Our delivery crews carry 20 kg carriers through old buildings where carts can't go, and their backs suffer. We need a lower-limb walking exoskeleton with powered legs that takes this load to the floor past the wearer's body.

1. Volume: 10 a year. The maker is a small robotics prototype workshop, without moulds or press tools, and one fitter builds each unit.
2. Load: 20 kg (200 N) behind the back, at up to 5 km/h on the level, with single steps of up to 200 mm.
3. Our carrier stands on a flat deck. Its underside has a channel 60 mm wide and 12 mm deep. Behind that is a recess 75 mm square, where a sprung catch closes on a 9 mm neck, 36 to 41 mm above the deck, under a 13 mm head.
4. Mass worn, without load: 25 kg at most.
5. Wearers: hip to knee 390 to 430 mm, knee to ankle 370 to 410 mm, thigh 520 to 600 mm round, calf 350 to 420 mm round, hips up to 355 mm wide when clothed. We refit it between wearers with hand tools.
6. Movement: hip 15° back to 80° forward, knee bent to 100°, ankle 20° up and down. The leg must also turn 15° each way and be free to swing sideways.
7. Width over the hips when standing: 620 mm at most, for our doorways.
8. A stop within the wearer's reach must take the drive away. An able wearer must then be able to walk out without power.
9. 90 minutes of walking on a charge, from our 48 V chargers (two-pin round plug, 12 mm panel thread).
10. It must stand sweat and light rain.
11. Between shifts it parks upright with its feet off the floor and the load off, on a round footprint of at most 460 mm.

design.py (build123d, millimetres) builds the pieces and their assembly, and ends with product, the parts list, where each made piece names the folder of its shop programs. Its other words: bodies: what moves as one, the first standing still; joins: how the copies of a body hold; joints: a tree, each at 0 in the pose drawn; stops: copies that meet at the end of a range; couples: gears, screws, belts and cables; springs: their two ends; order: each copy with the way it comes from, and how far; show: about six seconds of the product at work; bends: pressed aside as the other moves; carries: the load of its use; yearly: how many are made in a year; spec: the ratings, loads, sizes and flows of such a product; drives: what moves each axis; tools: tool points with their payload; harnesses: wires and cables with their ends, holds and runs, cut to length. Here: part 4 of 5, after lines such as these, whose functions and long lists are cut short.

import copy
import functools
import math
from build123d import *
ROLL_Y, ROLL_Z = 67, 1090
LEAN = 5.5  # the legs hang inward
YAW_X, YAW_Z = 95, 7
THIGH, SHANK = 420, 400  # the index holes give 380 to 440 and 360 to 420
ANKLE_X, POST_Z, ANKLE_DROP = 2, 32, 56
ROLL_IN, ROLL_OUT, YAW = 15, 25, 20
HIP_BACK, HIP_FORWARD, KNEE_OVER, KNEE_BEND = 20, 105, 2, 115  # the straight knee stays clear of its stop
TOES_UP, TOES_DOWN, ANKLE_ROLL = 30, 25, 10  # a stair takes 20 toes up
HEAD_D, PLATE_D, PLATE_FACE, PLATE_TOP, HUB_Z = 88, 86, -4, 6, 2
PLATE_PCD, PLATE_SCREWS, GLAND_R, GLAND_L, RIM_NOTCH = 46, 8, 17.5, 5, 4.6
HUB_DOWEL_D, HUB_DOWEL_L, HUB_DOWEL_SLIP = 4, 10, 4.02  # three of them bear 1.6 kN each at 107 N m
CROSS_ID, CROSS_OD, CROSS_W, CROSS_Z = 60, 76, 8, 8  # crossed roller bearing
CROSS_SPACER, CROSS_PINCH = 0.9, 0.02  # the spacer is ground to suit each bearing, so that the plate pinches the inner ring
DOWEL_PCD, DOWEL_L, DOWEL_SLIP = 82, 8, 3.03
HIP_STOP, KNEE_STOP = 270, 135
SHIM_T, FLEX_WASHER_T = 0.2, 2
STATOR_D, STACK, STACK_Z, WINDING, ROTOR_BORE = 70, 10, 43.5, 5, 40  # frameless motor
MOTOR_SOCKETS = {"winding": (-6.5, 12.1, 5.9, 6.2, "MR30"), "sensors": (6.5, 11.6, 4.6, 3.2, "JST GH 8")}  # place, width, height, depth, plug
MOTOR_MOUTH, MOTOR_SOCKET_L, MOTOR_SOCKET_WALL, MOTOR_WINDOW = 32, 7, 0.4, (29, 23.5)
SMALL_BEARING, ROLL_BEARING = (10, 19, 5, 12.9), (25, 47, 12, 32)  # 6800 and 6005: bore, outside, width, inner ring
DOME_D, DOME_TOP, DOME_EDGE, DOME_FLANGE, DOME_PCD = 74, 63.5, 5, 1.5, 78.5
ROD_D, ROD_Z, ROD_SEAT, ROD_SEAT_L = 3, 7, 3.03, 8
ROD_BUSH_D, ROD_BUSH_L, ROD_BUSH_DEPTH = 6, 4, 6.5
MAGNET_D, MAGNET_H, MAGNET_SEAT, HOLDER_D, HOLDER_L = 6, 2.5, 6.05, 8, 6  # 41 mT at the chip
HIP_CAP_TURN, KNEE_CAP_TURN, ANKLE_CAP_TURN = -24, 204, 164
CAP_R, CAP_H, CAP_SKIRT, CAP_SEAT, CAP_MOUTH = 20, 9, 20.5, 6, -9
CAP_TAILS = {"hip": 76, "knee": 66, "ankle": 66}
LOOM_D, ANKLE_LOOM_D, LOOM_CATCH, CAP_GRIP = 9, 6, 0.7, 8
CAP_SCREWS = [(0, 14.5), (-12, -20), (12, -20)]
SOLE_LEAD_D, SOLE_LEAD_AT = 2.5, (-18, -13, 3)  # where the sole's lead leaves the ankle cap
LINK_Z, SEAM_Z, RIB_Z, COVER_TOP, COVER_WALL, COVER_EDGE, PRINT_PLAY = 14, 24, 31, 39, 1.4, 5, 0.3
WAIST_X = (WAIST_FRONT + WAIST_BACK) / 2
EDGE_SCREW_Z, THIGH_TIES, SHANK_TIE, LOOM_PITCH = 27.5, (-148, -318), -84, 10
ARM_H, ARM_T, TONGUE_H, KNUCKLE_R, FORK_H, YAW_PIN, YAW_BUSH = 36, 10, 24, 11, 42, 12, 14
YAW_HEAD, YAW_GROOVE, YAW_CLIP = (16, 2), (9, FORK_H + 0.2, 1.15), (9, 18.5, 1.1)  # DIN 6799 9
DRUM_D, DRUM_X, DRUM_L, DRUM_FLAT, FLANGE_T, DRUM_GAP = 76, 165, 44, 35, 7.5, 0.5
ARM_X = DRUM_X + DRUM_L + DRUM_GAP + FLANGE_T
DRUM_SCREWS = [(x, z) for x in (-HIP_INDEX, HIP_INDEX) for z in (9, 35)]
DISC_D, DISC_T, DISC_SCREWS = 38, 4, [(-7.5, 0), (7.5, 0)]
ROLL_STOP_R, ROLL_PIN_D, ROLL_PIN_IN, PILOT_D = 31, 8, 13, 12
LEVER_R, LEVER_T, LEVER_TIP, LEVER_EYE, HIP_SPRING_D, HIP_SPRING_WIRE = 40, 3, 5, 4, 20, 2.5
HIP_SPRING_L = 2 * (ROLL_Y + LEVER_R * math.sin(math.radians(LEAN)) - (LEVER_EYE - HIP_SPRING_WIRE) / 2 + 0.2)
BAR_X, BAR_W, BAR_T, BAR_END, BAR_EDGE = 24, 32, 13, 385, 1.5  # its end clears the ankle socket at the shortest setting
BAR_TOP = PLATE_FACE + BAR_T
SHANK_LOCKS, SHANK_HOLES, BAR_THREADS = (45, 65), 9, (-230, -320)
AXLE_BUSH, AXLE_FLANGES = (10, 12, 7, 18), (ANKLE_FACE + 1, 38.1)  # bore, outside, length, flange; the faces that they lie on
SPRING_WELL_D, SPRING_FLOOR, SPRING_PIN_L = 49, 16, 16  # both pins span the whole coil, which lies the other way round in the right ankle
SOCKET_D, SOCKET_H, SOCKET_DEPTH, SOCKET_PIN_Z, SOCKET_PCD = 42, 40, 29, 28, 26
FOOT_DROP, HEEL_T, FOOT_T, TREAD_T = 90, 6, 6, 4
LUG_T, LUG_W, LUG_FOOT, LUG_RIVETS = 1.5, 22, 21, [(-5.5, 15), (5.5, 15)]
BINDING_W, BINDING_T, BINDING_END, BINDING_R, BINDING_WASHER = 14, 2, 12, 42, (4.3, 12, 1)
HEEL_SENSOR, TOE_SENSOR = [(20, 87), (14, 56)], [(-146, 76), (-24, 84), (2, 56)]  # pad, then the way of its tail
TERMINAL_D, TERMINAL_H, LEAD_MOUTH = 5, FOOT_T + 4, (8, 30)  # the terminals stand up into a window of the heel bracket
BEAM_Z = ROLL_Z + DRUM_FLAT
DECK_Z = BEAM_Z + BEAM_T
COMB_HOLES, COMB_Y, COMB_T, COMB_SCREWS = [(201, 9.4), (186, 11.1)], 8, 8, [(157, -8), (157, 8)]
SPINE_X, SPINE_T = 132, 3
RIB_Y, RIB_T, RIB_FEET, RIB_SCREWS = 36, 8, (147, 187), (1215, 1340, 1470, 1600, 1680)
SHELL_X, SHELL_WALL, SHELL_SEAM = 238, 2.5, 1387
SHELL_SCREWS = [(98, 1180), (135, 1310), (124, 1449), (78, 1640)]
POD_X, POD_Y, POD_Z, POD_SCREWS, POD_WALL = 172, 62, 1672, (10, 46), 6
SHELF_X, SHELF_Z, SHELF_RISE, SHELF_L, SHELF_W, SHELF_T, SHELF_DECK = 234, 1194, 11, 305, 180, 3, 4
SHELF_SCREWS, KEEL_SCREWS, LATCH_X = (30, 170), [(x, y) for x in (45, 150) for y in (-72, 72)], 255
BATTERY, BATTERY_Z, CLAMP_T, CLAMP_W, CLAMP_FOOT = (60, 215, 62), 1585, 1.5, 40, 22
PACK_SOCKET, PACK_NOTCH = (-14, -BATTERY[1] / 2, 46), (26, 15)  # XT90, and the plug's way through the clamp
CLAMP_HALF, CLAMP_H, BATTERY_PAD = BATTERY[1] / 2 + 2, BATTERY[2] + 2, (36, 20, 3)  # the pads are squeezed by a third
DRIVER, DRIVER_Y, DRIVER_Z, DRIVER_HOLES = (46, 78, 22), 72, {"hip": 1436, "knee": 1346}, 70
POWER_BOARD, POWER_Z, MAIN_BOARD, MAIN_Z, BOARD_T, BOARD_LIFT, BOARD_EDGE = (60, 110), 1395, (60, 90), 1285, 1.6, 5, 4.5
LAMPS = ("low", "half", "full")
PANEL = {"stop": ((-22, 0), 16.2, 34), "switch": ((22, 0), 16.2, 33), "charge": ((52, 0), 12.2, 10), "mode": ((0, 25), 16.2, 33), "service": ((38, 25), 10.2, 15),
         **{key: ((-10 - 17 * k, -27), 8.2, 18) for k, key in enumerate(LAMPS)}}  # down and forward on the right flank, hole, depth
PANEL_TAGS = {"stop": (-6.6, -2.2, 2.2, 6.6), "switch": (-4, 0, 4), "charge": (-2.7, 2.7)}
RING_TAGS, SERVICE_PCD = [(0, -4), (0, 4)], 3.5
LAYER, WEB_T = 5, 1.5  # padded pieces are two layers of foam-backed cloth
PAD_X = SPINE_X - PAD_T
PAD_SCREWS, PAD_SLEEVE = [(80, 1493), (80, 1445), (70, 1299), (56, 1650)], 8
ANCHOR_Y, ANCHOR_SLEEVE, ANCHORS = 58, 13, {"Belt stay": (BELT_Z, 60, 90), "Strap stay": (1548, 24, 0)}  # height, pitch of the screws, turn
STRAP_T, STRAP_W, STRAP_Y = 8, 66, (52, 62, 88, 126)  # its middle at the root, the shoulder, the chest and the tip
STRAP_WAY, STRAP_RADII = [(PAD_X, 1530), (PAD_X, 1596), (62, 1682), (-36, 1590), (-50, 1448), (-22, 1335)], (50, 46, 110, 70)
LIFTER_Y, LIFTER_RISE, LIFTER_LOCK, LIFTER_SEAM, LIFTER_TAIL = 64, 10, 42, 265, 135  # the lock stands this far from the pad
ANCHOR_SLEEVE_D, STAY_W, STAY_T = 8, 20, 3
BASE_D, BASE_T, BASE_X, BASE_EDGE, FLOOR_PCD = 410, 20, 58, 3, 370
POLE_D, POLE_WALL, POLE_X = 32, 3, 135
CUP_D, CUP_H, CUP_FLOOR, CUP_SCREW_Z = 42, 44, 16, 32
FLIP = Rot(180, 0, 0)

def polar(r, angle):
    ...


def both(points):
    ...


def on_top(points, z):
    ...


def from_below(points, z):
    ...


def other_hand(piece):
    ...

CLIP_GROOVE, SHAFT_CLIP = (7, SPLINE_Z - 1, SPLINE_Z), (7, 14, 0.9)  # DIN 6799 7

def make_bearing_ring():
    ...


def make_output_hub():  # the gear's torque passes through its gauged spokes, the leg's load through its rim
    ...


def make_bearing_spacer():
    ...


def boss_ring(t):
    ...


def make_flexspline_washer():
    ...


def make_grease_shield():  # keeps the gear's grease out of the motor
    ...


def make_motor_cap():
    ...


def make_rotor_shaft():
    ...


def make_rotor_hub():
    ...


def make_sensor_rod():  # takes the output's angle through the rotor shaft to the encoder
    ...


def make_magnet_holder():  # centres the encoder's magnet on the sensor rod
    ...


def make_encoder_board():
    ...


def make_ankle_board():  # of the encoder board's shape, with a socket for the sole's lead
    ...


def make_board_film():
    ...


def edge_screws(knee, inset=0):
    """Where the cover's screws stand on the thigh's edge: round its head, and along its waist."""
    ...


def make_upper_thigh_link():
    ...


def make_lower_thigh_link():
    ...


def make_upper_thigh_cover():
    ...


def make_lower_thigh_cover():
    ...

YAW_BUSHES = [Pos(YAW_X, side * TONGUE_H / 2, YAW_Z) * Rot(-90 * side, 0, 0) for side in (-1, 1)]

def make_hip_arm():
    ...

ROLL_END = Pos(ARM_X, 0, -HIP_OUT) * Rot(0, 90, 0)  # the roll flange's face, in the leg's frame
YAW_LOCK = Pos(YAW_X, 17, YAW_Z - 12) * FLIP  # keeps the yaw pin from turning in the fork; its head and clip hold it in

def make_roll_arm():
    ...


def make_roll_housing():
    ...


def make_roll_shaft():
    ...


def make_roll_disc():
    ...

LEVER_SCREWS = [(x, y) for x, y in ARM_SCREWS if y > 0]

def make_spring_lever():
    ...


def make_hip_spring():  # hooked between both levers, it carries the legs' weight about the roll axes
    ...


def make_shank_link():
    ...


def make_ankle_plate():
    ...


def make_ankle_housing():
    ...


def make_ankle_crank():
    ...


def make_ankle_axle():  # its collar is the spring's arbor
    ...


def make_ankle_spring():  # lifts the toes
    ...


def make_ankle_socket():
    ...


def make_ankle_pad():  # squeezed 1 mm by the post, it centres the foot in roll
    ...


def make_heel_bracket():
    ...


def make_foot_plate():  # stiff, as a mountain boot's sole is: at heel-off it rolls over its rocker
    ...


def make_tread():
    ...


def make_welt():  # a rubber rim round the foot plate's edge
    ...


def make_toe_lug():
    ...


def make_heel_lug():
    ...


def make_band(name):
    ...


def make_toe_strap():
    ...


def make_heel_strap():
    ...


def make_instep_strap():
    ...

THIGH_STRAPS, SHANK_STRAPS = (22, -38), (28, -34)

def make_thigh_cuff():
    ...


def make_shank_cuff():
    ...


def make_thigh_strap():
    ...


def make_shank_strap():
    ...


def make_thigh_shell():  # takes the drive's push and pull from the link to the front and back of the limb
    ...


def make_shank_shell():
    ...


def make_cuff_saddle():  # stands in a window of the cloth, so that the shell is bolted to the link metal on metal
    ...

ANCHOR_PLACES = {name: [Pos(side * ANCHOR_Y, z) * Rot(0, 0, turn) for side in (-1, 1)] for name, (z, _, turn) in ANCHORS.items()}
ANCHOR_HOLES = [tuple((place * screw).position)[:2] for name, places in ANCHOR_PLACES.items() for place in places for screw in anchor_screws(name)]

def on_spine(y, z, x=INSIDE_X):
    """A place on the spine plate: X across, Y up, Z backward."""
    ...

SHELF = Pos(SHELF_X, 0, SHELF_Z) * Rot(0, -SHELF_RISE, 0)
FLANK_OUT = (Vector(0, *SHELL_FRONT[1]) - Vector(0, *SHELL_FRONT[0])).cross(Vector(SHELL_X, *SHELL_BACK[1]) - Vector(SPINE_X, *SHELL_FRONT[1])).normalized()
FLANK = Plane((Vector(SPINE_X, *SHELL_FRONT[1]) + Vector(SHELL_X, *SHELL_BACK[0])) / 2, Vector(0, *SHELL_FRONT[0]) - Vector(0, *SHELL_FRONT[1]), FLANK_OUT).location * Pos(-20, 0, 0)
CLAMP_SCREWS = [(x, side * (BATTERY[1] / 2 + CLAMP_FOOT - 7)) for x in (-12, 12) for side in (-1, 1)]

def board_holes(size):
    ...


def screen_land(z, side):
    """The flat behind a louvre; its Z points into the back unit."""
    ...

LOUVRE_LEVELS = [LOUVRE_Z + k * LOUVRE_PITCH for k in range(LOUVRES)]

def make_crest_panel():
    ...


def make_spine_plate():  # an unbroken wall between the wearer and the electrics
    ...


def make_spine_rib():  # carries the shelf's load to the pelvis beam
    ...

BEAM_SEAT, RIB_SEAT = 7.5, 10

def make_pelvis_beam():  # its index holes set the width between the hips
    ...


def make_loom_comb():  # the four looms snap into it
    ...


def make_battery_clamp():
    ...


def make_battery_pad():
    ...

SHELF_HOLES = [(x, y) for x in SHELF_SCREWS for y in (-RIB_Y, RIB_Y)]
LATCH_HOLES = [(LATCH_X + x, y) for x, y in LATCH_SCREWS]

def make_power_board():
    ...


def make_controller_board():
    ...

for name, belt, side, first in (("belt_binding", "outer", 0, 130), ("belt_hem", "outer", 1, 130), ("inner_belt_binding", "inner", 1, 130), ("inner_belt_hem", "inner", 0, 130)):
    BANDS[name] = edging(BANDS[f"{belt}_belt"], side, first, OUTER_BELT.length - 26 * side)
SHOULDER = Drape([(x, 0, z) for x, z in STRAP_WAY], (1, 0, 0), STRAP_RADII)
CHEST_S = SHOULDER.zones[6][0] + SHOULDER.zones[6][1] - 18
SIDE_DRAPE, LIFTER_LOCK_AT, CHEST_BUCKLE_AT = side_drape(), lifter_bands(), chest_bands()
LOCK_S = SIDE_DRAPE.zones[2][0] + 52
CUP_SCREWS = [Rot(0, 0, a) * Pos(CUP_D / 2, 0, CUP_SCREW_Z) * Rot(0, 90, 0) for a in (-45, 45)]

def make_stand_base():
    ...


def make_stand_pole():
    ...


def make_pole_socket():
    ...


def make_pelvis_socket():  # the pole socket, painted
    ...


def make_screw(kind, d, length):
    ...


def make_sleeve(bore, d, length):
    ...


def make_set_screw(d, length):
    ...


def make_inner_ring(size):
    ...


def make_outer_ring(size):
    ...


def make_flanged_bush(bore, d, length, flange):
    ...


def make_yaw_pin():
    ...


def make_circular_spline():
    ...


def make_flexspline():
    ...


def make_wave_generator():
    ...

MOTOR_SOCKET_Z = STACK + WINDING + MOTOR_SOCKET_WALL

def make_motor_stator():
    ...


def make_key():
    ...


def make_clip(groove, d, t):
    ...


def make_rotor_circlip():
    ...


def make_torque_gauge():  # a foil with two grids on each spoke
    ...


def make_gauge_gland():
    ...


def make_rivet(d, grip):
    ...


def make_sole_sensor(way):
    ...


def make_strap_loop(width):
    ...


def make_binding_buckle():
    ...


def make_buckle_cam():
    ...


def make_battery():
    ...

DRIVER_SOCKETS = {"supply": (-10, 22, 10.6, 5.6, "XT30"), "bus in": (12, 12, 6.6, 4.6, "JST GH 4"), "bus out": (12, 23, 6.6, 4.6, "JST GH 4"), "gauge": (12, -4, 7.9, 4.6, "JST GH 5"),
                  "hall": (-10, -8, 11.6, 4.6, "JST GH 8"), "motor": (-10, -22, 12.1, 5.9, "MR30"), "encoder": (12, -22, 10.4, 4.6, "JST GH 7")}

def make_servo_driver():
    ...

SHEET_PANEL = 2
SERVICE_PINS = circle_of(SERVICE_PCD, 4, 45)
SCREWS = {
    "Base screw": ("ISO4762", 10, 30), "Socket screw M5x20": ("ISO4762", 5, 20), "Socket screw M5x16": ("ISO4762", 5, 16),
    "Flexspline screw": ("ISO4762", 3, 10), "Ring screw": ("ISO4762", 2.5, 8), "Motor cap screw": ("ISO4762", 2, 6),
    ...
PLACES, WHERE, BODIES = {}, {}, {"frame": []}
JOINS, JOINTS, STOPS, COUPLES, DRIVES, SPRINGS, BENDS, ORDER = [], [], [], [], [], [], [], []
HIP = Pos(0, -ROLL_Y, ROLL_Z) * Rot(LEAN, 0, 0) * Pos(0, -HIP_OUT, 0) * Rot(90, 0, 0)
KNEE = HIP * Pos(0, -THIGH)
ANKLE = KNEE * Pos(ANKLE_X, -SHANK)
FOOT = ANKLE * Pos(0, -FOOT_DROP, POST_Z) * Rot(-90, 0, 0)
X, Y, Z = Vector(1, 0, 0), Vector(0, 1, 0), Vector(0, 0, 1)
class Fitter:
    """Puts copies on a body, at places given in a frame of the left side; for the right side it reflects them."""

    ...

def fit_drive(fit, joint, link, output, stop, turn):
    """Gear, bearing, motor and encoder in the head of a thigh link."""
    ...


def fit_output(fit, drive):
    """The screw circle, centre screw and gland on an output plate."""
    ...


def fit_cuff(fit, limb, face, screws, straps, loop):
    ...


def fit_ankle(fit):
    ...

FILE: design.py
def fit_leg(hand):
    """One leg, built on the bench from the thigh outward and then hung on its roll unit."""
    frame = Fitter(ORDER, hand=hand)
    drum = frame.bench().on(frame=on_spine(-ROLL_Y, ROLL_Z, DRUM_X))
    roll = drum.on("roll")
    housing = drum.put("Roll housing")
    pin = drum.put("Roll stop pin", Pos(0, -ROLL_STOP_R, DRUM_L - ROLL_PIN_IN), press=housing)
    _, front = drum.bearing("Roll bearing", Pos(), -Z, roll)
    lean, spindle = Rot(0, 0, LEAN + (0 if hand == "Left" else 180)), drum.bench()
    shaft = spindle.on("roll").put("Roll shaft", lean)
    _, rear = spindle.bearing("Roll bearing", Pos(0, 0, DRUM_L - ROLL_BEARING[2]), -Z, roll, 60)  # a sleeve on its inner ring presses it up to the shoulder
    drum.mount(f"{roll.body} shaft", spindle, Z, 60)  # a flat anvil backs the front inner ring, and stops the shaft's end flush with it
    JOINS.extend([inner, shaft, "press"] for inner in (front, rear))
    roll.put("Roll disc", lean, -Z)
    roll.screws("Disc screw", [lean * p for p in from_below(DISC_SCREWS, -DRUM_GAP - DISC_T)])
    frame.mount(f"{roll.body} unit", drum, -Z, 40)
    seats = [Pos(DRUM_X + z, x - ROLL_Y, BEAM_Z + BEAM_SEAT) for x, z in DRUM_SCREWS]
    frame.put("Washer M5", seats, travel=24)
    frame.screws("Socket screw M5x16", [place * Pos(0, 0, 1) for place in seats])
    roll = frame.on("roll", HIP)
    fork = roll.put("Roll arm", way=X, travel=20)
    roll.screws("Socket screw M5x16", [ROLL_END * Pos(x, -y, ARM_T) for x, y in LEVER_SCREWS])
    roll.put("Spring lever", ROLL_END * Pos(0, 0, ARM_T), X)
    roll.screws("Socket screw M5x20", [ROLL_END * p for p in on_top(LEVER_SCREWS, ARM_T + LEVER_T)])

    thigh = frame.bench().on("thigh", HIP)
    hip = fit_drive(thigh, "hip", thigh.put("Upper thigh link"), "yaw", HIP_STOP, HIP_CAP_TURN)
    lower = thigh.bench().on(frame=KNEE)
    knee = fit_drive(lower, "knee", lower.put("Lower thigh link"), "shank", KNEE_STOP, KNEE_CAP_TURN)
    thigh.mount(f"{thigh.body} lower half", lower, -Y, 100)
    fit_cuff(thigh, "Thigh", LINK_Z, ("Button screw M5x14", "Thigh lock screw", "Thigh lock screw"), THIGH_STRAPS, "Cuff loop")
    for drive, piece, at in ((knee, "Lower thigh cover", KNEE), (hip, "Upper thigh cover", HIP)):
        drive["cover"] = thigh.on(frame=at).put(piece)
        thigh.on(frame=at).screws("Pan screw M2x5", sum(edge_screws(drive is knee), []))

    spacer = Pos(0, 0, CROSS_Z - CROSS_SPACER + CROSS_PINCH)
    yaw = thigh.bench().on("yaw")
    arm = yaw.put("Hip arm")
    for place in YAW_BUSHES:
        yaw.put("Yaw bush", place, Plane(place).z_dir, 20, press=arm)
    yaw.put("Bearing spacer", spacer, travel=20)
    thigh.mount(f"{yaw.body} arm", yaw, -Z, 30)
    fit_output(thigh.on("yaw"), hip)

    shank = thigh.bench().on("shank", KNEE)
    bar = shank.put("Shank link")
    hock = shank.bench().on(frame=ANKLE)
    ankle = fit_ankle(hock)
    shank.mount(f"{hand.lower()} ankle", hock, -Y, 110)
    shank.screws("Shank lock screw", from_below([(BAR_X, y - SHANK) for y in SHANK_LOCKS], PLATE_FACE))
    fit_cuff(shank, "Shank", PLATE_FACE, 3 * ["Button screw M5x16"], SHANK_STRAPS, "Small cuff loop")
    shank.put("Bearing spacer", spacer, travel=20)
    thigh.mount(shank.body, shank, -Z, 30)
    fit_output(thigh.on("shank", KNEE), knee)
    roll.mount(f"{hand.lower()} leg", thigh, -X, 40)
    pin_head = Pos(YAW_X, FORK_H / 2, YAW_Z) * Rot(-90, 0, 0)
    yaw_pin = roll.put("Yaw pin", pin_head, Y, 50)
    roll.put("Yaw clip", pin_head * Pos(0, 0, -YAW_GROOVE[1]) * FLIP, Z, 30, snap=yaw_pin)
    roll.screws("Yaw set screw", [YAW_LOCK], 10)

    aside = {f"{'right' if hand == 'Left' else 'left'} hip roll": ROLL_OUT}
    upright = {f"{hand.lower()} hip roll": LEAN}
    frame.hinge("hip roll", roll, (DRUM_X, -ROLL_Y, ROLL_Z), -X, [LEAN - ROLL_IN, LEAN + ROLL_OUT], [shaft, pin], after=aside)
    roll.hinge("hip yaw", yaw, (YAW_X, 0, YAW_Z), Y, [-YAW, YAW], [arm, fork], holds_by="hand", after=aside)
    yaw.hinge("hip", thigh, (0, 0, CROSS_Z), -Z, [-HIP_BACK, HIP_FORWARD], [hip["ring"], arm], after=upright)
    lower.hinge("knee", shank, (0, 0, CROSS_Z), Z, [-KNEE_OVER, KNEE_BEND], [bar, knee["ring"]], after=upright)
    hock.hinge("ankle", hock.on("ankle"), (0, 0, POST_Z), Z, [-TOES_UP, TOES_DOWN], [ankle["crank"], ankle["cup"]])
    hock.on("ankle").hinge("ankle roll", hock.on("foot"), (0, -ANKLE_DROP, POST_Z), X, [-ANKLE_ROLL, ANKLE_ROLL], [ankle["socket"], ankle["crank"]], holds_by=[ankle["pad"], ankle["crank"]])
    thigh.hinge("hip rotor", hip["spin"], (0, 0, STACK_Z), Z)
    lower.hinge("knee rotor", knee["spin"], (0, 0, STACK_Z), Z)
    return {"hip": hip, "knee": knee, "ankle": ankle, "fork": fork, "arm": arm, "bar": bar}


# All screws in metal take medium thread locker, and the gears are packed with strain wave grease.
BACK = Fitter(ORDER)
BASE_SOCKET, TOP_SOCKET = Pos(POLE_X, 0, BASE_T), Pos(POLE_X, 0, BEAM_Z) * FLIP
BACK.put("Stand base", Pos(BASE_X, 0, 0))
BACK.put("Pole socket", BASE_SOCKET)
BACK.screws("Base screw", [BASE_SOCKET * Pos(0, 0, CUP_FLOOR)], 70)
BACK.put("Stand pole", BASE_SOCKET * Pos(0, 0, CUP_FLOOR))
PELVIS = BACK.bench()
PELVIS.put("Pelvis beam", Pos(0, 0, BEAM_Z))
RIBS = PELVIS.put("Spine rib", [Pos(0, y + RIB_T / 2, 0) * Rot(90, 0, 0) for y in (-RIB_Y, RIB_Y)])
PELVIS.screws("Socket screw M5x20", from_below([(x, y) for x in RIB_FEET for y in (-RIB_Y, RIB_Y)], DECK_Z - RIB_SEAT), 30)
SPINE = PELVIS.put("Spine plate", on_spine(0, 0, SPINE_X), -X)
PELVIS.screws("Button screw M4x10", [on_spine(y, z, SPINE_X) * FLIP for y, z in both([(RIB_Y, z) for z in RIB_SCREWS])])
PELVIS.put("Crest panel", on_spine(0, 0), X, 20, glue=SPINE)
PELVIS.put("Pelvis socket", TOP_SOCKET, -Z)
PELVIS.screws("Base screw", [TOP_SOCKET * Pos(0, 0, CUP_FLOOR)], 70)
BACK.mount("back frame", PELVIS, Z, 50)
BACK.screws("Pole set screw", [socket * p * Pos(0, 0, 5 - (CUP_D - POLE_D) / 2) for socket in (BASE_SOCKET, TOP_SOCKET) for p in CUP_SCREWS], 8)
LEGS = {hand: fit_leg(hand) for hand in ("Left", "Right")}
SPRING_ENDS = [[ARM_X + ARM_T + LEVER_T / 2, side * HIP_SPRING_L / 2, ROLL_Z + LEVER_R * math.cos(math.radians(LEAN))] for side in (-1, 1)]
SPRINGS.append({"copy": BACK.on("roll").put("Hip spring", Pos(*SPRING_ENDS[0]) * Rot(-90, 0, 0), X), "from": ["left roll", SPRING_ENDS[0]], "to": ["right roll", SPRING_ENDS[1]]})
COMB = BACK.put("Loom comb", Pos(0, 0, DECK_Z), X, 80)
BACK.screws("Button screw M4x12", on_top(COMB_SCREWS, DECK_Z + COMB_T - 3))


def fit_electrics():
    boards = []
    for piece, size, z in (("Power board", POWER_BOARD, POWER_Z), ("Controller board", MAIN_BOARD, MAIN_Z)):
        fit = BACK.on(frame=on_spine(0, z))
        fit.put("Board spacer", on_top(board_holes(size), 0))
        boards.append(fit.put(piece, Pos(0, 0, BOARD_LIFT)))
        fit.put("Washer M3", on_top(board_holes(size), BOARD_LIFT + BOARD_T), travel=24)
        fit.screws("Button screw M3x10", on_top(board_holes(size), BOARD_LIFT + BOARD_T + 0.5))
    for hand, leg in LEGS.items():
        for joint, z in DRIVER_Z.items():
            fit = Fitter(ORDER, frame=on_spine(-DRIVER_Y, z), hand=hand)
            leg[joint]["driver"] = fit.put("Servo driver")
            fit.screws("Button screw M3x6", on_top([(0, -DRIVER_HOLES / 2), (0, DRIVER_HOLES / 2)], 3))
    fit = BACK.on(frame=on_spine(0, BATTERY_Z))
    for side, rib in zip((-1, 1), RIBS):
        fit.put("Battery pad", [Plane((side * (RIB_Y - RIB_T / 2), y, 11), Y, X * side).location for y in (-75, 20)], X * -side, 20, glue=rib)
    battery, strap = fit.put("Battery"), fit.bench()
    clamp = strap.put("Battery clamp")
    strap.put("Battery pad", [Pos(0, side * (CLAMP_HALF - 16), CLAMP_H) for side in (-1, 1)], -Z, 70, glue=clamp)
    for side in (-1, 1):
        strap.put("Battery pad", Plane((0, side * CLAMP_HALF, CLAMP_H / 2 - 6), X, Y * side).location, Y * -side, 20, glue=clamp)  # clear of the plug's notch
    fit.mount("padded clamp", strap, Z, 80)
    fit.put("Washer M3", on_top(CLAMP_SCREWS, CLAMP_T), travel=24)
    fit.screws("Button screw M3x5", on_top(CLAMP_SCREWS, CLAMP_T + 0.5))
    return *boards, battery, "@padded clamp"


def fit_panel(bench):
    fits = {key: bench.on(frame=FLANK * Pos(*at)) for key, (at, _, _) in PANEL.items()}
    stop, switch, charge, mode, service, *_ = fits.values()
    inside = Pos(0, 0, -SHELL_WALL * 1.1 * FLANK_OUT.Y)
    behind = inside * Pos(0, 0, SHEET_PANEL)
    stop.unit(("Stop body", "Stop head"), Pos(), Z, 30)
    stop.put("Stop nut", behind, -Z, 35)
    parts = {"stop": stop.put("Stop contacts", way=-Z, travel=20), "switch": switch.put("Main switch"), "mode": mode.put("Mode button")}
    shell, insert, parts["charge"] = charge.unit(("Charge socket", "Socket insert", "Socket pins"), inside, -Z, 20)
    port, core, parts["service"] = service.unit(("Service socket", "Service insert", "Service contacts"), Pos(), Z, 30)
    JOINS.extend([[insert, shell, "crimp"], [parts["charge"], insert, "press"], [core, port, "crimp"], [parts["service"], core, "glue"]])  # by the sockets' makers
    for fit, nut in ((switch, "Switch nut"), (mode, "Mode nut"), (service, "Service nut")):
        fit.put(nut, behind, -Z, 40)
    charge.put("Socket nut", Pos(0, 0, -SHEET_PANEL), travel=20)
    for key in LAMPS:
        parts[key], lens = fits[key].unit(("Charge lamp", "Lamp lens"), Pos(), Z, 30)
        JOINS.append([lens, parts[key], "press"])  # by the lamp's maker
        fits[key].put("Lamp nut", behind, -Z, 25)
    return parts


def fit_covers():
    for hand, leg in LEGS.items():
        for joint, body, piece in (("hip", "thigh", "Hip cap"), ("knee", "thigh", "Joint cap"), ("ankle", "shank", "Ankle cap")):
            fit = Fitter(ORDER, hand=hand).on(body, leg[joint]["top"])
            leg[joint]["cap"] = fit.put(piece, travel=30)
            fit.screws("Pan screw M2x8", on_top(CAP_SCREWS, CAP_SEAT))
    for piece, upper in (("Lower shell", False), ("Upper shell", True)):
        if upper:
            fit_shelf()
        bench = BACK.bench()
        shell = bench.put(piece)
        bosses = [(y, z) for y, z in both(SHELL_SCREWS) if (z > SHELL_SEAM) == upper]
        bench.put("Shell insert", [on_spine(y, z) * FLIP for y, z in bosses], -X, 20, press=shell)  # inserts are melted in
        for land in (screen_land(z, side) for z in LOUVRE_LEVELS for side in (-1, 1) if (z > SHELL_SEAM) == upper):
            bench.put("Vent screen", land, Plane(land).z_dir, 20, glue=shell)
        for hand in LEGS if upper else ():
            fit = Fitter(bench.steps, frame=Pos(POD_X, -POD_Y, POD_Z) * Rot(90, 0, 0), hand=hand)
            handle, holes = fit.bench(), [(x, 0) for x in POD_SCREWS]
            pod = handle.put("Pod", Rot(0, 0, 0 if hand == "Left" else 180))
            handle.put("Pod insert", from_below(holes, 0), -Z, 20, press=pod)  # melted in
            fit.mount(f"{hand.lower()} pod", handle, Z, 60)
            fit.put("Washer M5", from_below(holes, -POD_WALL), -Z, 20)
            fit.screws("Button screw M5x12", from_below(holes, -POD_WALL - 1))
        if not upper:
            panel = fit_panel(bench)
        BACK.mount(piece.lower(), bench, (1, 0, 0) if upper else (1, 0, math.tan(math.radians(SHELF_RISE))), 120 if upper else 320)
        BACK.screws("Button screw M4x8", [on_spine(y, z, SPINE_X) * FLIP for y, z in bosses])  # the back pad's edges fold forward to reach them
    return panel


def fit_shelf():
    shelf = BACK.on(frame=SHELF)
    shelf.put("Shelf plate", way=X, travel=200)
    shelf.screws("Button screw M4x10", on_top(SHELF_HOLES, 0))
    shelf.put("Shelf keel", Pos(0, 0, -SHELF_T), -Z, 40)
    shelf.put("Shelf cover", travel=12)
    shelf.screws("Tapping screw", on_top(KEEL_SCREWS, 1.5))
    shelf.put("Latch block", Pos(LATCH_X, 0, SHELF_DECK))
    shelf.screws("Tapping screw", from_below(LATCH_HOLES, -SHELF_T))

def fit_harness():
    # Layers are sewn flat and then bent round the wearer
    sewn = BACK.bench()
    backing = sewn.put("Back pad", on_spine(0, 0, PAD_X + LAYER))
    pad = sewn.put("Back pad", on_spine(0, 0, PAD_X), -X, sew=backing)
    sewn.put("Pad binding", on_spine(0, 0, PAD_X - 2), -X, sew=pad)
    for piece, y, z in (("Side cushion", -112, 1356), ("Spine cushion", 0, 1390), ("Side cushion", 112, 1356)):
        under = sewn.put(piece, on_spine(y, z, PAD_X - LAYER), -X, sew=pad)
        sewn.put(piece, on_spine(y, z, PAD_X - 2 * LAYER), -X, sew=under)
    belts = {"Left": sewn.put("Inner belt", way=-X, sew=pad), "Right": sewn.put("Outer belt", way="wound", sew=pad)}
    edges = {hand: sewn.put(piece, way="wound", sew=belts[hand]) for hand, piece in (("Left", "Inner belt binding"), ("Right", "Belt binding"))}
    for hand, layers in (("Left", ("Inner belt lining", "Inner belt hem", "Belt loop tape")), ("Right", ("Belt hem",))):
        for piece in layers:
            sewn.put(piece, way="wound", sew=belts[hand])
    for piece, patch in (("Outer belt lining", "Belt hook tape"), ("Belt webbing", "Belt tab")):
        layer = sewn.put(piece, way="wound", sew=belts["Right"])
        sewn.put(patch, way="wound", sew=layer)
    layer, linings = belts["Left"], []
    for k, piece in enumerate(("Sacral filler", "Sacral cushion", "Sacral cushion"), 2):
        layer = sewn.put(piece, on_spine(0, 0, PAD_X - k * LAYER), -X, sew=layer)
    chest, sliders = SHOULDER.place(CHEST_S), []
    for hand, side in zip(LEGS, (-1, 1)):
        fit = Fitter(sewn.steps, hand=hand)
        strap = fit.put("Shoulder strap", way=-X, sew=pad)
        linings.append(fit.put("Shoulder lining", way="threaded", sew=strap))
        rail = fit.bench()
        sliders.append(rail.put("Strap adjuster", chest * Pos(0, STRAP_Y[2])))
        rail.put("Shoulder webbing", way="threaded", sew=strap)
        fit.mount(f"{hand.lower()} chest slider", rail, Plane(chest).z_dir, 30)
        lifter = sewn.bench().on(frame=Pos(0, side * LIFTER_Y))
        lock = lifter.put("Ladder lock", LIFTER_LOCK_AT)
        JOINS.append([lifter.put("Lifter tab", way="threaded", sew=lock), pad, "sew"])
        JOINS.append([lifter.put("Shoulder tail", way="threaded"), strap, "sew"])
        sewn.mount(f"{hand.lower()} load lifter", lifter, (Z - X).normalized(), 40)
        eye, place = fit.bench(), SIDE_DRAPE.place(LOCK_S)
        lock = eye.put("Ladder lock", place * Rot(0, 0, 180 * (hand == "Right")))
        JOINS.append([eye.put("Side tab", way="threaded", sew=lock), strap, "sew"])
        fit.mount(f"{hand.lower()} ladder lock", eye, Plane(place).z_dir, 60)
        fit.put("Side webbing", way="threaded", sew=edges[hand])
    socket, _ = sewn.unit(("Chest buckle socket", "Chest buckle plug"), chest * CHEST_BUCKLE_AT, -X, 20)
    sewn.put("Chest webbing", chest, "threaded", sew=sliders[0])
    JOINS.append([socket, sewn.put("Chest tab", chest, "threaded", sew=sliders[1]), "sew"])
    BACK.mount("harness", sewn, -X, 30)
    BACK.put("Stay sleeve", [on_spine(y, z, SPINE_X) * FLIP for y, z in ANCHOR_HOLES], -X, 20)
    for piece, places in ANCHOR_PLACES.items():
        BACK.put(piece, [on_spine(0, 0, SPINE_X - ANCHOR_SLEEVE) * place * FLIP for place in places], -X, 20)
    BACK.screws("Stay screw", [on_spine(y, z, SPINE_X - ANCHOR_SLEEVE - STAY_T) * FLIP for y, z in ANCHOR_HOLES])
    for side, lining in zip((-1, 1), linings):
        BACK.put("Stay flap", on_spine(side * STRAP_Y[0], STRAP_WAY[0][1] + 23, PAD_X - STRAP_T) * FLIP, -X, 20, sew=lining)
    holes = both(PAD_SCREWS)
    BACK.put("Pad sleeve", [on_spine(y, z, SPINE_X) * FLIP for y, z in holes], -X, 20)
    BACK.put("Pad washer", [on_spine(y, z, SPINE_X - PAD_SLEEVE) * FLIP for y, z in holes], -X, 20)
    packed = both(PAD_SCREWS[1:2])  # a second washer keeps these tips off the hip drivers
    BACK.put("Washer M3", [on_spine(y, z, SPINE_X - PAD_SLEEVE - 1) * FLIP for y, z in packed], -X, 20)
    BACK.screws("Button screw M3x12", [on_spine(*at, SPINE_X - PAD_SLEEVE - (1.5 if at in packed else 1)) * FLIP for at in holes])


POWER, CONTROLLER, PACK, PACK_CLAMP = fit_electrics()
PANEL_PARTS = fit_covers()
fit_harness()


# ---------------------------------------------------------------- wiring inside the covers
# PACK   48 V from the battery by a 6 mm2 lead: 30 A fuse on the power board; about 3 A in walking, 29 A with all four motors at their rating; the charge inlet has a 3 A fuse and a blocking diode
# DRIVE  48 V behind a soft-starting transistor switch, to four servo drivers of 10 A, 20 A peak (Supply leads, a 10 A fuse each); the controller measures it
# ON     48 V, 1 A fuse, behind the main switch, to the 5 V 0.5 A converter (Logic lead); it stays on after a stop
# +5V    for the controller, its buzzer and lamps, and through 0.1 A resetting fuses to the service socket and to each ankle board with its sole sensors (leg looms, Sole leads)
# The stop button has two contacts: one breaks the gate drive of the DRIVE switch, the other the drivers' torque-off line (STO, in the CAN leads).
# Each motor (7.2 A, 15 A peak) with its Hall sensors and thermistor hangs on its own driver by the hip or leg loom, as do the joint's encoder board and torque gauge (Gauge leads);
# each has a plug at the joint. The driver cuts the current back as the winding passes 100 C; the controller sounds its buzzer earlier, at a temperature set by test.
# Hip and knee angles travel as SSI on two RS-422 pairs, ankle angles as RS-422 pulses to the controller; each screen ends on a ground pin.
# Three lamps show the charge, the mode button sets the assistance and is lit while the drives are armed, and the buzzer warns of a fault and at a fifth of the charge (Panel lead).
# One CAN line runs through the drivers, with a spur to the service socket, where payload and leg length are set and the sensors zeroed (Service lead). There are no brakes and no fans.

HARNESSES = []
COLOURS = ["red", "black", "yellow", "green", "blue", "white", "brown"]
ANGLE_NETS, SSI_NETS = ["+5V", "GND", "ANGLE_P", "ANGLE_N"], ["+5V", "GND", "CLOCK_P", "CLOCK_N", "DATA_N", "DATA_P"]
HALL_NETS, GAUGE_NETS = ["+5V", "GND", "HALL_A", "HALL_B", "HALL_C", "NTC+", "NTC-"], ["EXC+", "EXC-", "SIG+", "SIG-"]
PANEL_NETS = {**{key: ["+5V", f"{key.upper()}_LAMP"] for key in LAMPS}, "mode": ["+5V", "ARMED_LAMP", "MODE", "GND"]}
SERVICE_NETS = ["SERVICE_5V", "CANH", "GND", "CANL"]
CUT_LENGTHS = {"hip": {"roll": 232, "board": 58, "winding": 34, "sensors": 39, "gauge": 52}, "knee": {"roll": 266, "board": 48, "winding": 24, "sensors": 30, "gauge": 94}}
GAUGE_PLUGS = {"hip": ((60, 0), X), "knee": ((22, -50), Vector(-0.5, -1).normalized())}  # on the output plate's inner face
LOOM_Z = COVER_TOP + LOOM_D / 2 + 0.3
HIP_LOOP = [(204, -42, -8), (186, -88, 26), (140, -124, 40), (85, -136, 46), (30, -132, 50), (-18, -112, 52)]  # to give the hip its whole range
LEG_LOOP = [(158, -50, -6), (150, -98, 24), (110, -132, 50), (56, -124, 70), (10, -104, 72), (-24, -116, 62)]
ARM_TIES = [((198, -26, -51), Vector(-0.2, 0, 1)), ((178, -27, -35), Vector(-0.7, -0.1, 0.7))]
KNEE_LOOP = [(-6, 66, 52), (34, 40, 60), (54, -5, 58), (40, -45, 38)]
SHANK_LOOP = [(50, -138, 34), (88, -184, 62), (88, -244, 72), (52, -291, 54)]


class Harness:
    def __init__(self, name, after):
        self.ends, self.holds, self.runs, self.wires, self.cables = {}, {}, [], [], []
        HARNESSES.append({"name": name, "after": after, **vars(self)})

    def board(self, key, copy, ref):
        self.ends[key] = {"board": copy, "ref": ref, "keyed": f"marker sleeve {ref}"}

    def end(self, key, copy, by, fit, at, out, row=X, **more):
        self.ends[key] = {"on": copy, "by": by, "at": fit.point(*at), "out": fit.way(out), "row": fit.way(row), **more}

    def socket(self, key, driver):
        x, y, _, _, plug = DRIVER_SOCKETS[key]
        self.end(key, driver, plug, BACK.on(frame=WHERE[driver]), (x, y, DRIVER[2]), Z, keyed=f"marker sleeve {driver} {key}")

    def hold(self, key, fit, at, along, **by):
        self.holds[key] = {**by, "at": fit.point(*at), "along": fit.way(along)}

    def run(self, *via, **more):
        self.runs.append({"via": list(via), **more})

    def lead(self, net, start, end, size, amps):
        self.wires.append([net, start, end, size, amps])

    def screened(self, start, end, nets, d, colour="white"):
        """The screen's drain wire takes the pin after the last core."""
        cores = [*zip(nets, COLOURS), ("GND", "drain")]
        self.cables.append({"kind": f"{len(nets)}x0.05 screened robot cable, {colour}", "d": d, "from": start, "to": end,
                            "cores": [[net, str(pin), str(pin), marking, 0.05] for pin, (net, marking) in enumerate(cores, 1)]})


def wire_leg(hand, leg):
    """The hip loom ends at the hip; the leg loom parts at the thigh's upper tie into a branch to the knee and one to the ankle."""
    frame, wrap = Fitter([], hand=hand), {"cover": "white spiral"}
    thigh, shank, foot = (frame.on(frame=at) for at in (HIP, KNEE, FOOT))
    hip, lower = (Harness(f"{hand} {name} loom", PACK_CLAMP) for name in ("hip", "leg"))
    for loom, joint in ((hip, "hip"), (lower, "knee"), (lower, "ankle")):
        loom.hold(f"{joint} cap", frame.on(frame=leg[joint]["top"]), (0, CAP_GRIP / 2 - CAP_TAILS[joint], CAP_MOUTH), Y, by=leg[joint]["cap"])
        loom.board(f"{joint} board", leg[joint]["board"], "J1")
    for k, (loom, joint, output, plate) in enumerate(((hip, "hip", thigh, leg["arm"]), (lower, "knee", shank, leg["bar"]))):
        drive, x, lengths = leg[joint], COMB_HOLES[k][0], CUT_LENGTHS[joint]
        for key in ("motor", "hall", "encoder", "gauge"):
            loom.socket(key, drive["driver"])
        stator = BACK.on(frame=WHERE[drive["stator"]])
        for key, (across, _, high, _, plug) in MOTOR_SOCKETS.items():
            loom.end(key, drive["stator"], plug, stator, (across, -MOTOR_MOUTH, MOTOR_SOCKET_Z + high / 2), -Y)
        tail, (at, along) = Harness(f"{hand} {joint} gauge lead", PACK_CLAMP), GAUGE_PLUGS[joint]
        tail.end("gland", drive["gland"], "lead", output, (GLAND_R, 0, PLATE_FACE - 5), -Z, pitch=0.8)
        tail.end("plug", plate, "PicoBlade 5", output, (*at, PLATE_FACE - 2.5), -along, along.cross(Z), fitted_in_place=True)
        tail.run("gland", lengths["gauge"], "plug")
        tail.screened("gland", "plug", GAUGE_NETS, 2.6, "black")
        loom.end("gauge plug", plate, "PicoBlade 5", output, (*at, PLATE_FACE - 2.5), along, along.cross(Z), mates=f"{hand} {joint} gauge lead.plug")
        loom.hold("split", frame, (206 - 16 * k, 8 * k - DRIVER_Y, DRIVER_Z[joint] - 66), Z)
        loom.hold("comb", frame, (x, -COMB_Y, DECK_Z + COMB_T / 2), Z, by=COMB)
        loom.hold("roll arm", thigh, *ARM_TIES[k], tie=leg["fork"])
        for key, length in (("motor", 65), ("hall", 84), ("encoder", 70), ("gauge", 90)):
            loom.run(key, length, "split")
        loom.run("comb", lengths["roll"], frame.point(x + 2, -12, 1100), frame.point(x + 16 - 12 * k, -60, 1042 - 6 * k), frame.point(x + 6, -116, 1050 - 8 * k), "roll arm", **wrap)
        loom.run(f"{joint} cap", lengths["board"], stator.point(2.5, -MOTOR_MOUTH, DOME_TOP - STACK_Z + 3), f"{joint} board")
        for key in MOTOR_SOCKETS:
            loom.run(f"{joint} cap", lengths[key], key)
        for pin, (phase, colour) in enumerate(zip("UVW", ("white", "grey", "blue")), 1):
            loom.lead(phase, f"motor.{pin}", f"winding.{pin}", f"AWG18 {colour} silicone", 7.2)
        loom.screened("hall", "sensors", HALL_NETS, 3.3)
        loom.screened("encoder", f"{joint} board", SSI_NETS, 3.2)
        loom.screened("gauge", "gauge plug", GAUGE_NETS, 2.6, "black")

    hip.hold("hip arm", thigh, (76, 0, PLATE_FACE - 1.6), X, tie=leg["arm"])
    hip.run("split", 240, "comb", **wrap)
    hip.run("roll arm", 412, *[thigh.point(*at) for at in HIP_LOOP], "hip cap", **wrap)
    hip.run("roll arm", 178, thigh.point(175, -44, -12), thigh.point(122, -28, -22), "hip arm")
    hip.run("hip arm", 14, "gauge plug")

    lower.hold("merge", frame, (183, -14, 1200), Z)
    lower.hold("upper", thigh, (WAIST_X, THIGH_TIES[0], LOOM_Z + 1), Y, tie=leg["hip"]["cover"])
    lower.hold("shank", shank, (BAR_X, SHANK_TIE, BAR_TOP + LOOM_D / 2 + 0.3), Y, tie=leg["bar"])
    lower.board("controller", CONTROLLER, "J3" if hand == "Left" else "J4")
    lower.run("split", 102, "merge", **wrap)
    lower.run("controller", 76, "merge")
    lower.run("merge", 56, "comb", **wrap)
    lower.run("roll arm", 410, *[thigh.point(*at) for at in LEG_LOOP], "upper", **wrap)  # long enough for the hip's whole range at the longest thigh
    for key, side in (("front", -1), ("back", 1)):  # both ties sit on the upper half; as the thigh's length is set, the looms slide through them to or from the hip's loop
        lower.hold(key, thigh, (WAIST_X + side * LOOM_PITCH / 2, THIGH_TIES[1], LOOM_Z), Y, tie=leg["hip"]["cover"])
        lower.run("upper", THIGH_TIES[0] - THIGH_TIES[1] + 1, thigh.point(WAIST_X + side * LOOM_PITCH / 2, THIGH_TIES[0] - 40, LOOM_Z), key, **wrap)
    lower.run("front", 52, "knee cap", **wrap)
    lower.run("back", 245, *[shank.point(*at) for at in KNEE_LOOP], "shank", **wrap)
    lower.run("shank", 345, *[shank.point(*at) for at in SHANK_LOOP], "ankle cap", **wrap)
    lower.run("ankle cap", 47, "ankle board")
    lower.run("shank", 115, shank.point(10, -66, 18), shank.point(-4, -72, 4), "gauge plug")
    lower.screened("controller", "ankle board", [net if net == "GND" else f"{hand[0]}_{net}>{net}" for net in ANGLE_NETS + ["HEEL", "TOE"]], 4.3)

    sole, cap = Harness(f"{hand} sole lead", PACK_CLAMP), frame.on(frame=leg["ankle"]["top"])
    sole.board("board", leg["ankle"]["board"], "J2")
    sole.hold("cap", cap, SOLE_LEAD_AT, X, by=leg["ankle"]["cap"])
    sole.hold("socket", foot, (*polar(SOCKET_D / 2 + 1.5, 50), HEEL_T + 16), Z, tie=leg["ankle"]["socket"])
    sole.hold("window", foot, (LEAD_MOUTH[0], LEAD_MOUTH[1] + 10, 1.4), Y, by="glue", on=leg["ankle"]["sole"])
    sole.run("board", 22 if hand == "Left" else 35, "cap", cover="sleeve")
    sole.run("cap", 135, foot.point(42, -14, 96), foot.point(48, 2, 72), foot.point(26, 15, 48), "socket", cover="sleeve")
    sole.run("socket", 38, "window", cover="sleeve")
    for k, (name, way) in enumerate((("HEEL", HEEL_SENSOR), ("TOE", TOE_SENSOR))):
        sole.end(name, leg["ankle"]["sensors"][k], "lead", foot, (way[-1][0], way[-1][1] - TERMINAL_D / 2, 2), -Y, pitch=1.2)
        sole.run("window", 16, name)
        for pin, net in enumerate((f"{name}_FEED", name), 1):
            sole.lead(net, f"board.{2 * k + pin}", f"{name}.{pin}", "AWG28 black flex", 0.01)


def wire_back():
    pack = Harness("Battery lead", PACK_CLAMP)
    pack.end("pack", PACK, "XT90", BACK.on(frame=WHERE[PACK]), PACK_SOCKET, -Y)
    pack.board("power", POWER, "J1")
    pack.run("pack", 56, "power")
    for pin, net, colour in ((1, "GND", "black"), (2, "PACK", "red")):
        pack.lead(net, f"pack.{pin}", f"power.{pin}", f"6 mm2 {colour} silicone", 28.8)

    source = None
    for hand, joint, outlet, supply_l, bus_l in (("Right", "knee", "J5", 75, 110), ("Right", "hip", "J3", 125, 105), ("Left", "hip", "J2", 140, 190), ("Left", "knee", "J4", 95, 135)):
        driver = LEGS[hand][joint]["driver"]
        supply, bus = (Harness(f"{hand} {joint} {name} lead", PACK_CLAMP) for name in ("supply", "CAN"))
        supply.board("power", POWER, outlet)
        supply.socket("supply", driver)
        supply.run("power", supply_l, "supply", cover="twisted")
        for pin, net, colour in ((1, "GND", "black"), (2, f"OUT{outlet[1]}", "red")):
            supply.lead(net, f"power.{pin}", f"supply.{pin}", f"AWG16 {colour} silicone", 7.2)
        if source:
            bus.socket("bus out", source)
        else:
            bus.board("bus out", CONTROLLER, "J2")
        bus.socket("bus in", driver)
        bus.run("bus out", bus_l, "bus in", cover="twisted")
        for pin, (net, colour) in enumerate((("CANH", "yellow"), ("CANL", "green"), ("GND", "black"), ("STO", "red")), 1):
            bus.lead(net, f"bus out.{pin}", f"bus in.{pin}", f"AWG28 {colour}", 0.05)
        source = driver

    logic = Harness("Logic lead", PACK_CLAMP)
    logic.board("power", POWER, "J9")
    logic.board("controller", CONTROLLER, "J1")
    logic.run("power", 50, "controller")
    for pin, (net, colour) in enumerate(zip(("+5V", "GND", "ENABLE", "ON_SENSE", "DRIVE_SENSE", "STO"), COLOURS), 1):
        logic.lead(net, f"power.{pin}", f"controller.{pin}", f"AWG28 {colour}", 0.3)

    front = {key: BACK.on(frame=WHERE[part] * Pos(0, 0, -PANEL[key][2])) for key, part in PANEL_PARTS.items()}
    panel = Harness("Panel lead", "@lower shell")
    panel.board("controller", CONTROLLER, "J5")
    panel.hold("split", BACK, (206, 46, 1284), Y)
    panel.run("controller", 70, "split", cover="sleeve")
    for key in LAMPS:
        panel.end(key, PANEL_PARTS[key], "lead", front[key], (0, 0, 0), -Z, pitch=3.2)
    tags = RING_TAGS + [(x, 0) for x in PANEL_TAGS["switch"][:2]]
    panel.end("mode", PANEL_PARTS["mode"], "solder", front["mode"], (0, 0, 0), -Z, pins={str(pin): front["mode"].point(*at) for pin, at in enumerate(tags, 1)})
    for key, length in zip(PANEL_NETS, (50, 55, 65, 85)):
        panel.run("split", length, key)
    for pin, (key, tag, net) in enumerate(((key, tag, net) for key, nets in PANEL_NETS.items() for tag, net in enumerate(nets, 1)), 1):
        panel.lead(net, f"controller.{pin}", f"{key}.{tag}", f"AWG28 {COLOURS[tag - 1]}", 0.02)
    service = Harness("Service lead", "@lower shell")
    service.board("controller", CONTROLLER, "J6")
    service.end("cups", PANEL_PARTS["service"], "solder", front["service"], (0, 0, 0), -Z, pins={str(pin): front["service"].point(*at) for pin, at in enumerate(SERVICE_PINS, 1)})
    service.run("controller", 115, "cups", cover="twisted")
    for pin, (net, colour) in enumerate(zip(SERVICE_NETS, ("red", "yellow", "black", "green")), 1):
        service.lead(net, f"controller.{pin}", f"cups.{pin}", f"AWG28 {colour}", 0.1)

    for key, ref, length, amps, cores in (("switch", "J6", 185, 1, ((1, "KEY", "red"), (2, "ON", "orange"))),
                                          ("stop", "J7", 140, 0.1, ((1, "PULL", "orange"), (2, "RUN", "yellow"), (3, "+5V", "red"), (4, "STO", "white"))),
                                          ("charge", "J8", 200, 2, ((1, "GND", "black"), (3, "INLET", "red")))):
        panel = Harness(f"{key.capitalize()} lead", "@lower shell")
        panel.board("power", POWER, ref)
        panel.end("tags", PANEL_PARTS[key], "solder", front[key], (0, 0, 0), -Z, pitch=2 * PANEL_TAGS[key][-1] / (len(cores) - 1))
        panel.run("power", length, "tags", cover="twisted")
        for tag, (pin, net, colour) in enumerate(cores, 1):
            panel.lead(net, f"power.{pin}", f"tags.{tag}", f"AWG22 {colour}", amps)


for side in LEGS.items():
    wire_leg(*side)
wire_back()


def copies(name, piece):
    return [place * piece for place in PLACES[name]]


def stride(lead, trail, swing):
    angles = ((38, 64, -8), (-4, 6, -6)) if swing else ((28, 6, -4), (-16, 18, 16))
    return {f"{hand} {joint}": angle for hand, leg in zip((lead, trail), angles) for joint, angle in zip(("hip", "knee", "ankle", "hip roll"), (*leg, LEAN))}


if __name__ == "__main__":
    assembly = Compound(children=[
        *copies("Stand base", make_stand_base()),  # Stand base
        *copies("Pole socket", make_pole_socket()),  # Pole socket
        *copies("Base screw", make_screw(*SCREWS["Base screw"])),  # Base screw
        *copies("Stand pole", make_stand_pole()),  # Stand pole
        *copies("Pelvis beam", make_pelvis_beam()),  # Pelvis beam
        *copies("Spine rib", make_spine_rib()),  # Spine rib
        *copies("Socket screw M5x20", make_screw(*SCREWS["Socket screw M5x20"])),  # Socket screw M5x20
        *copies("Spine plate", make_spine_plate()),  # Spine plate
        *copies("Crest panel", make_crest_panel()),  # Crest panel
        *copies("Button screw M4x10", make_screw(*SCREWS["Button screw M4x10"])),  # Button screw M4x10
        *copies("Pelvis socket", make_pelvis_socket()),  # Pelvis socket
        *copies("Pole set screw", make_set_screw(5, 5)),  # Pole set screw
        *copies("Roll housing", make_roll_housing()),  # Roll housing
        *copies("Roll stop pin", make_sleeve(0, ROLL_PIN_D, 20)),  # Roll stop pin
        *copies("Roll bearing outer ring", make_outer_ring(ROLL_BEARING)),  # Roll bearing outer ring
        *copies("Roll bearing inner ring", make_inner_ring(ROLL_BEARING)),  # Roll bearing inner ring
        *copies("Roll shaft", make_roll_shaft()),  # Roll shaft
        *copies("Roll disc", make_roll_disc()),  # Roll disc
        *copies("Disc screw", make_screw(*SCREWS["Disc screw"])),  # Disc screw
        *copies("Socket screw M5x16", make_screw(*SCREWS["Socket screw M5x16"])),  # Socket screw M5x16
        *copies("Left roll arm", make_roll_arm()),  # Left roll arm
        *copies("Spring lever", make_spring_lever()),  # Spring lever
        *copies("Left upper thigh link", make_upper_thigh_link()),  # Left upper thigh link
        *copies("Ring dowel", make_sleeve(0, 3, DOWEL_L)),  # Ring dowel
        *copies("Circular spline", make_circular_spline()),  # Circular spline
        *copies("Button screw M3x12", make_screw(*SCREWS["Button screw M3x12"])),  # Button screw M3x12
        *copies("Output hub", make_output_hub()),  # Output hub
        *copies("Hub dowel", make_sleeve(0, HUB_DOWEL_D, HUB_DOWEL_L)),  # Hub dowel
        *copies("Bearing spacer", make_bearing_spacer()),  # Bearing spacer
        *copies("Torque gauge", make_torque_gauge()),  # Torque gauge
        *copies("Friction shim", boss_ring(SHIM_T)),  # Friction shim
        *copies("Flexspline", make_flexspline()),  # Flexspline
        *copies("Flexspline washer", make_flexspline_washer()),  # Flexspline washer
        *copies("Flexspline screw", make_screw(*SCREWS["Flexspline screw"])),  # Flexspline screw
        *copies("Sensor rod", make_sensor_rod()),  # Sensor rod
        *copies("Output bearing outer ring", make_outer_ring((CROSS_ID, CROSS_OD, CROSS_W, 66))),  # Output bearing outer ring
        *copies("Output bearing inner ring", make_inner_ring((CROSS_ID, CROSS_OD, CROSS_W, 66))),  # Output bearing inner ring
        *copies("Bearing ring", make_bearing_ring()),  # Bearing ring
        *copies("Ring screw", make_screw(*SCREWS["Ring screw"])),  # Ring screw
        *copies("Motor cap", make_motor_cap()),  # Motor cap
        *copies("Motor stator", make_motor_stator()),  # Motor stator
        *copies("Rotor shaft", make_rotor_shaft()),  # Rotor shaft
        *copies("Rod bush", make_sleeve(ROD_D + 0.04, ROD_BUSH_D, ROD_BUSH_L)),  # Rod bush
        *copies("Rotor hub", make_rotor_hub()),  # Rotor hub
        *copies("Motor rotor", make_sleeve(ROTOR_BORE, 49.8, STACK + 4)),  # Motor rotor
        *copies("Small bearing outer ring", make_outer_ring(SMALL_BEARING)),  # Small bearing outer ring
        *copies("Small bearing inner ring", make_inner_ring(SMALL_BEARING)),  # Small bearing inner ring
        *copies("Rotor circlip", make_rotor_circlip()),  # Rotor circlip
        *copies("Shaft key", make_key()),  # Shaft key
        *copies("Grease shield", make_grease_shield()),  # Grease shield
        *copies("Wave generator", make_wave_generator()),  # Wave generator
        *copies("Shaft clip", make_clip(*SHAFT_CLIP)),  # Shaft clip
        *copies("Motor cap screw", make_screw(*SCREWS["Motor cap screw"])),  # Motor cap screw
        *copies("Magnet holder", make_magnet_holder()),  # Magnet holder
        *copies("Angle magnet", make_sleeve(0, MAGNET_D, MAGNET_H)),  # Angle magnet
        *copies("Board film", make_board_film()),  # Board film
        *copies("Encoder board", make_encoder_board()),  # Encoder board
        *copies("Pan screw M2x4", make_screw(*SCREWS["Pan screw M2x4"])),  # Pan screw M2x4
        *copies("Left lower thigh link", make_lower_thigh_link()),  # Left lower thigh link
        *copies("Knee circular spline", make_circular_spline()),  # Knee circular spline
        *copies("Knee flexspline", make_flexspline()),  # Knee flexspline
        *copies("Knee wave generator", make_wave_generator()),  # Knee wave generator
        *copies("Thigh lock screw", make_screw(*SCREWS["Thigh lock screw"])),  # Thigh lock screw
        *copies("Left upper thigh cover", make_upper_thigh_cover()),  # Left upper thigh cover
        *copies("Pan screw M2x5", make_screw(*SCREWS["Pan screw M2x5"])),  # Pan screw M2x5
        *copies("Left lower thigh cover", make_lower_thigh_cover()),  # Left lower thigh cover
        *copies("Left thigh cuff", make_thigh_cuff()),  # Left thigh cuff
        *copies("Left thigh top binding", make_band("thigh_top_binding")),  # Left thigh top binding
        *copies("Left thigh bottom binding", make_band("thigh_bottom_binding")),  # Left thigh bottom binding
        *copies("Thigh tab", make_band("thigh_tab")),  # Thigh tab
        *copies("Thigh loop tape", make_band("thigh_loop_tape")),  # Thigh loop tape
        *copies("Thigh hook tape", make_band("thigh_hook_tape")),  # Thigh hook tape
        *copies("Left thigh strap", make_thigh_strap()),  # Left thigh strap
        *copies("Cuff loop", make_strap_loop(38)),  # Cuff loop
        *copies("Thigh tail loop tape", make_band("thigh_tail_loop_tape")),  # Thigh tail loop tape
        *copies("Thigh underlap", make_band("thigh_underlap")),  # Thigh underlap
        *copies("Thigh shell", make_thigh_shell()),  # Thigh shell
        *copies("Thigh lining", make_band("thigh_lining")),  # Thigh lining
        *copies("Cuff saddle", make_cuff_saddle()),  # Cuff saddle
        *copies("Button screw M5x14", make_screw(*SCREWS["Button screw M5x14"])),  # Button screw M5x14
        *copies("Button screw M4x12", make_screw(*SCREWS["Button screw M4x12"])),  # Button screw M4x12
        *copies("Left hip arm", make_hip_arm()),  # Left hip arm
        *copies("Yaw bush", make_flanged_bush(YAW_PIN, YAW_BUSH, TONGUE_H / 2, 20)),  # Yaw bush
        *copies("Button screw M3x6", make_screw(*SCREWS["Button screw M3x6"])),  # Button screw M3x6
        *copies("Gauge gland", make_gauge_gland()),  # Gauge gland
        *copies("Left shank link", make_shank_link()),  # Left shank link
        *copies("Left ankle plate", make_ankle_plate()),  # Left ankle plate
        *copies("Spring pin", make_sleeve(0, 3, SPRING_PIN_L)),  # Spring pin
        *copies("Ankle crank", make_ankle_crank()),  # Ankle crank
        *copies("Ankle bush", make_sleeve(8.05, 10, 10)),  # Ankle bush
        *copies("Ankle axle", make_ankle_axle()),  # Ankle axle
        *copies("Axle bush", make_flanged_bush(*AXLE_BUSH)),  # Axle bush
        *copies("Ankle spring", make_ankle_spring()),  # Ankle spring
        *copies("Left ankle housing", make_ankle_housing()),  # Left ankle housing
        *copies("Ankle board", make_ankle_board()),  # Ankle board
        *copies("Left foot plate", make_foot_plate()),  # Left foot plate
        *copies("Toe lug", make_toe_lug()),  # Toe lug
        *copies("Heel lug", make_heel_lug()),  # Heel lug
        *copies("Lug rivet", make_rivet(3, LUG_T + FOOT_T)),  # Lug rivet
        *copies("Left heel bracket", make_heel_bracket()),  # Left heel bracket
        *copies("Button screw M4x8", make_screw(*SCREWS["Button screw M4x8"])),  # Button screw M4x8
        *copies("Ankle socket", make_ankle_socket()),  # Ankle socket
        *copies("Button screw M5x12", make_screw(*SCREWS["Button screw M5x12"])),  # Button screw M5x12
        *copies("Ankle pad", make_ankle_pad()),  # Ankle pad
        *copies("Left heel sensor", make_sole_sensor(HEEL_SENSOR)),  # Left heel sensor
        *copies("Left toe sensor", make_sole_sensor(TOE_SENSOR)),  # Left toe sensor
        *copies("Left tread", make_tread()),  # Left tread
        *copies("Left welt", make_welt()),  # Left welt
        *copies("Left toe strap", make_toe_strap()),  # Left toe strap
        *copies("Left heel strap", make_heel_strap()),  # Left heel strap
        *copies("Left instep strap", make_instep_strap()),  # Left instep strap
        *copies("Left toe buckle strap", make_band("toe_buckle_strap")),  # Left toe buckle strap
        *copies("Left instep buckle strap", make_band("instep_buckle_strap")),  # Left instep buckle strap
        *copies("Strap rivet", make_rivet(4, 6.5)),  # Strap rivet
        *copies("Binding buckle", make_binding_buckle()),  # Binding buckle
        *copies("Buckle cam", make_buckle_cam()),  # Buckle cam
        *copies("Binding washer", make_sleeve(*BINDING_WASHER)),  # Binding washer
        *copies("Binding rivet", make_rivet(4, 4.5)),  # Binding rivet
        *copies("Ankle pin", make_sleeve(0, 8, 40)),  # Ankle pin
        *copies("Shank lock screw", make_screw(*SCREWS["Shank lock screw"])),  # Shank lock screw
        *copies("Left shank cuff", make_shank_cuff()),  # Left shank cuff
        *copies("Left shank top binding", make_band("shank_top_binding")),  # Left shank top binding
        *copies("Left shank bottom binding", make_band("shank_bottom_binding")),  # Left shank bottom binding
        *copies("Shank tab", make_band("shank_tab")),  # Shank tab
        *copies("Shank loop tape", make_band("shank_loop_tape")),  # Shank loop tape
        *copies("Shank hook tape", make_band("shank_hook_tape")),  # Shank hook tape
        *copies("Left shank strap", make_shank_strap()),  # Left shank strap
        *copies("Small cuff loop", make_strap_loop(25)),  # Small cuff loop
        *copies("Shank tail loop tape", make_band("shank_tail_loop_tape")),  # Shank tail loop tape
        *copies("Shank underlap", make_band("shank_underlap")),  # Shank underlap
        *copies("Shank shell", make_shank_shell()),  # Shank shell

        *copies("Shank lining", make_band("shank_lining")),  # Shank lining
        *copies("Button screw M5x16", make_screw(*SCREWS["Button screw M5x16"])),  # Button screw M5x16
        *copies("Yaw pin", make_yaw_pin()),  # Yaw pin
        *copies("Yaw clip", make_clip(*YAW_CLIP)),  # Yaw clip
        *copies("Yaw set screw", make_set_screw(4, 6)),  # Yaw set screw
        *copies("Right roll arm", other_hand(make_roll_arm())),  # Right roll arm
        *copies("Right upper thigh link", other_hand(make_upper_thigh_link())),  # Right upper thigh link
        *copies("Right lower thigh link", other_hand(make_lower_thigh_link())),  # Right lower thigh link
        *copies("Right upper thigh cover", other_hand(make_upper_thigh_cover())),  # Right upper thigh cover
        *copies("Right lower thigh cover", other_hand(make_lower_thigh_cover())),  # Right lower thigh cover
        *copies("Right thigh cuff", other_hand(make_thigh_cuff())),  # Right thigh cuff
        *copies("Right thigh top binding", other_hand(make_band("thigh_top_binding"))),  # Right thigh top binding
        *copies("Right thigh bottom binding", other_hand(make_band("thigh_bottom_binding"))),  # Right thigh bottom binding
        *copies("Right thigh strap", other_hand(make_thigh_strap())),  # Right thigh strap
        *copies("Right hip arm", other_hand(make_hip_arm())),  # Right hip arm
        *copies("Right shank link", other_hand(make_shank_link())),  # Right shank link
        *copies("Right ankle plate", other_hand(make_ankle_plate())),  # Right ankle plate
        *copies("Right ankle housing", other_hand(make_ankle_housing())),  # Right ankle housing
        *copies("Right foot plate", other_hand(make_foot_plate())),  # Right foot plate
        *copies("Right heel bracket", other_hand(make_heel_bracket())),  # Right heel bracket
        *copies("Right heel sensor", other_hand(make_sole_sensor(HEEL_SENSOR))),  # Right heel sensor
        *copies("Right toe sensor", other_hand(make_sole_sensor(TOE_SENSOR))),  # Right toe sensor
        *copies("Right tread", other_hand(make_tread())),  # Right tread
        *copies("Right welt", other_hand(make_welt())),  # Right welt
        *copies("Right toe strap", other_hand(make_toe_strap())),  # Right toe strap
        *copies("Right heel strap", other_hand(make_heel_strap())),  # Right heel strap
        *copies("Right instep strap", other_hand(make_instep_strap())),  # Right instep strap
        *copies("Right toe buckle strap", other_hand(make_band("toe_buckle_strap"))),  # Right toe buckle strap
        *copies("Right instep buckle strap", other_hand(make_band("instep_buckle_strap"))),  # Right instep buckle strap
        *copies("Right shank cuff", other_hand(make_shank_cuff())),  # Right shank cuff
        *copies("Right shank top binding", other_hand(make_band("shank_top_binding"))),  # Right shank top binding
        *copies("Right shank bottom binding", other_hand(make_band("shank_bottom_binding"))),  # Right shank bottom binding
        *copies("Right shank strap", other_hand(make_shank_strap())),  # Right shank strap
        *copies("Hip spring", make_hip_spring()),  # Hip spring
        *copies("Loom comb", make_loom_comb()),  # Loom comb
        *copies("Board spacer", make_sleeve(3.2, 6, BOARD_LIFT)),  # Board spacer
        *copies("Power board", make_power_board()),  # Power board
        *copies("Washer M3", make_sleeve(3.2, 7, 0.5)),  # Washer M3
        *copies("Button screw M3x10", make_screw(*SCREWS["Button screw M3x10"])),  # Button screw M3x10
        *copies("Controller board", make_controller_board()),  # Controller board
        *copies("Servo driver", make_servo_driver()),  # Servo driver
        *copies("Battery pad", make_battery_pad()),  # Battery pad
        *copies("Battery", make_battery()),  # Battery
        *copies("Battery clamp", make_battery_clamp()),  # Battery clamp
        *copies("Button screw M3x5", make_screw(*SCREWS["Button screw M3x5"])),  # Button screw M3x5
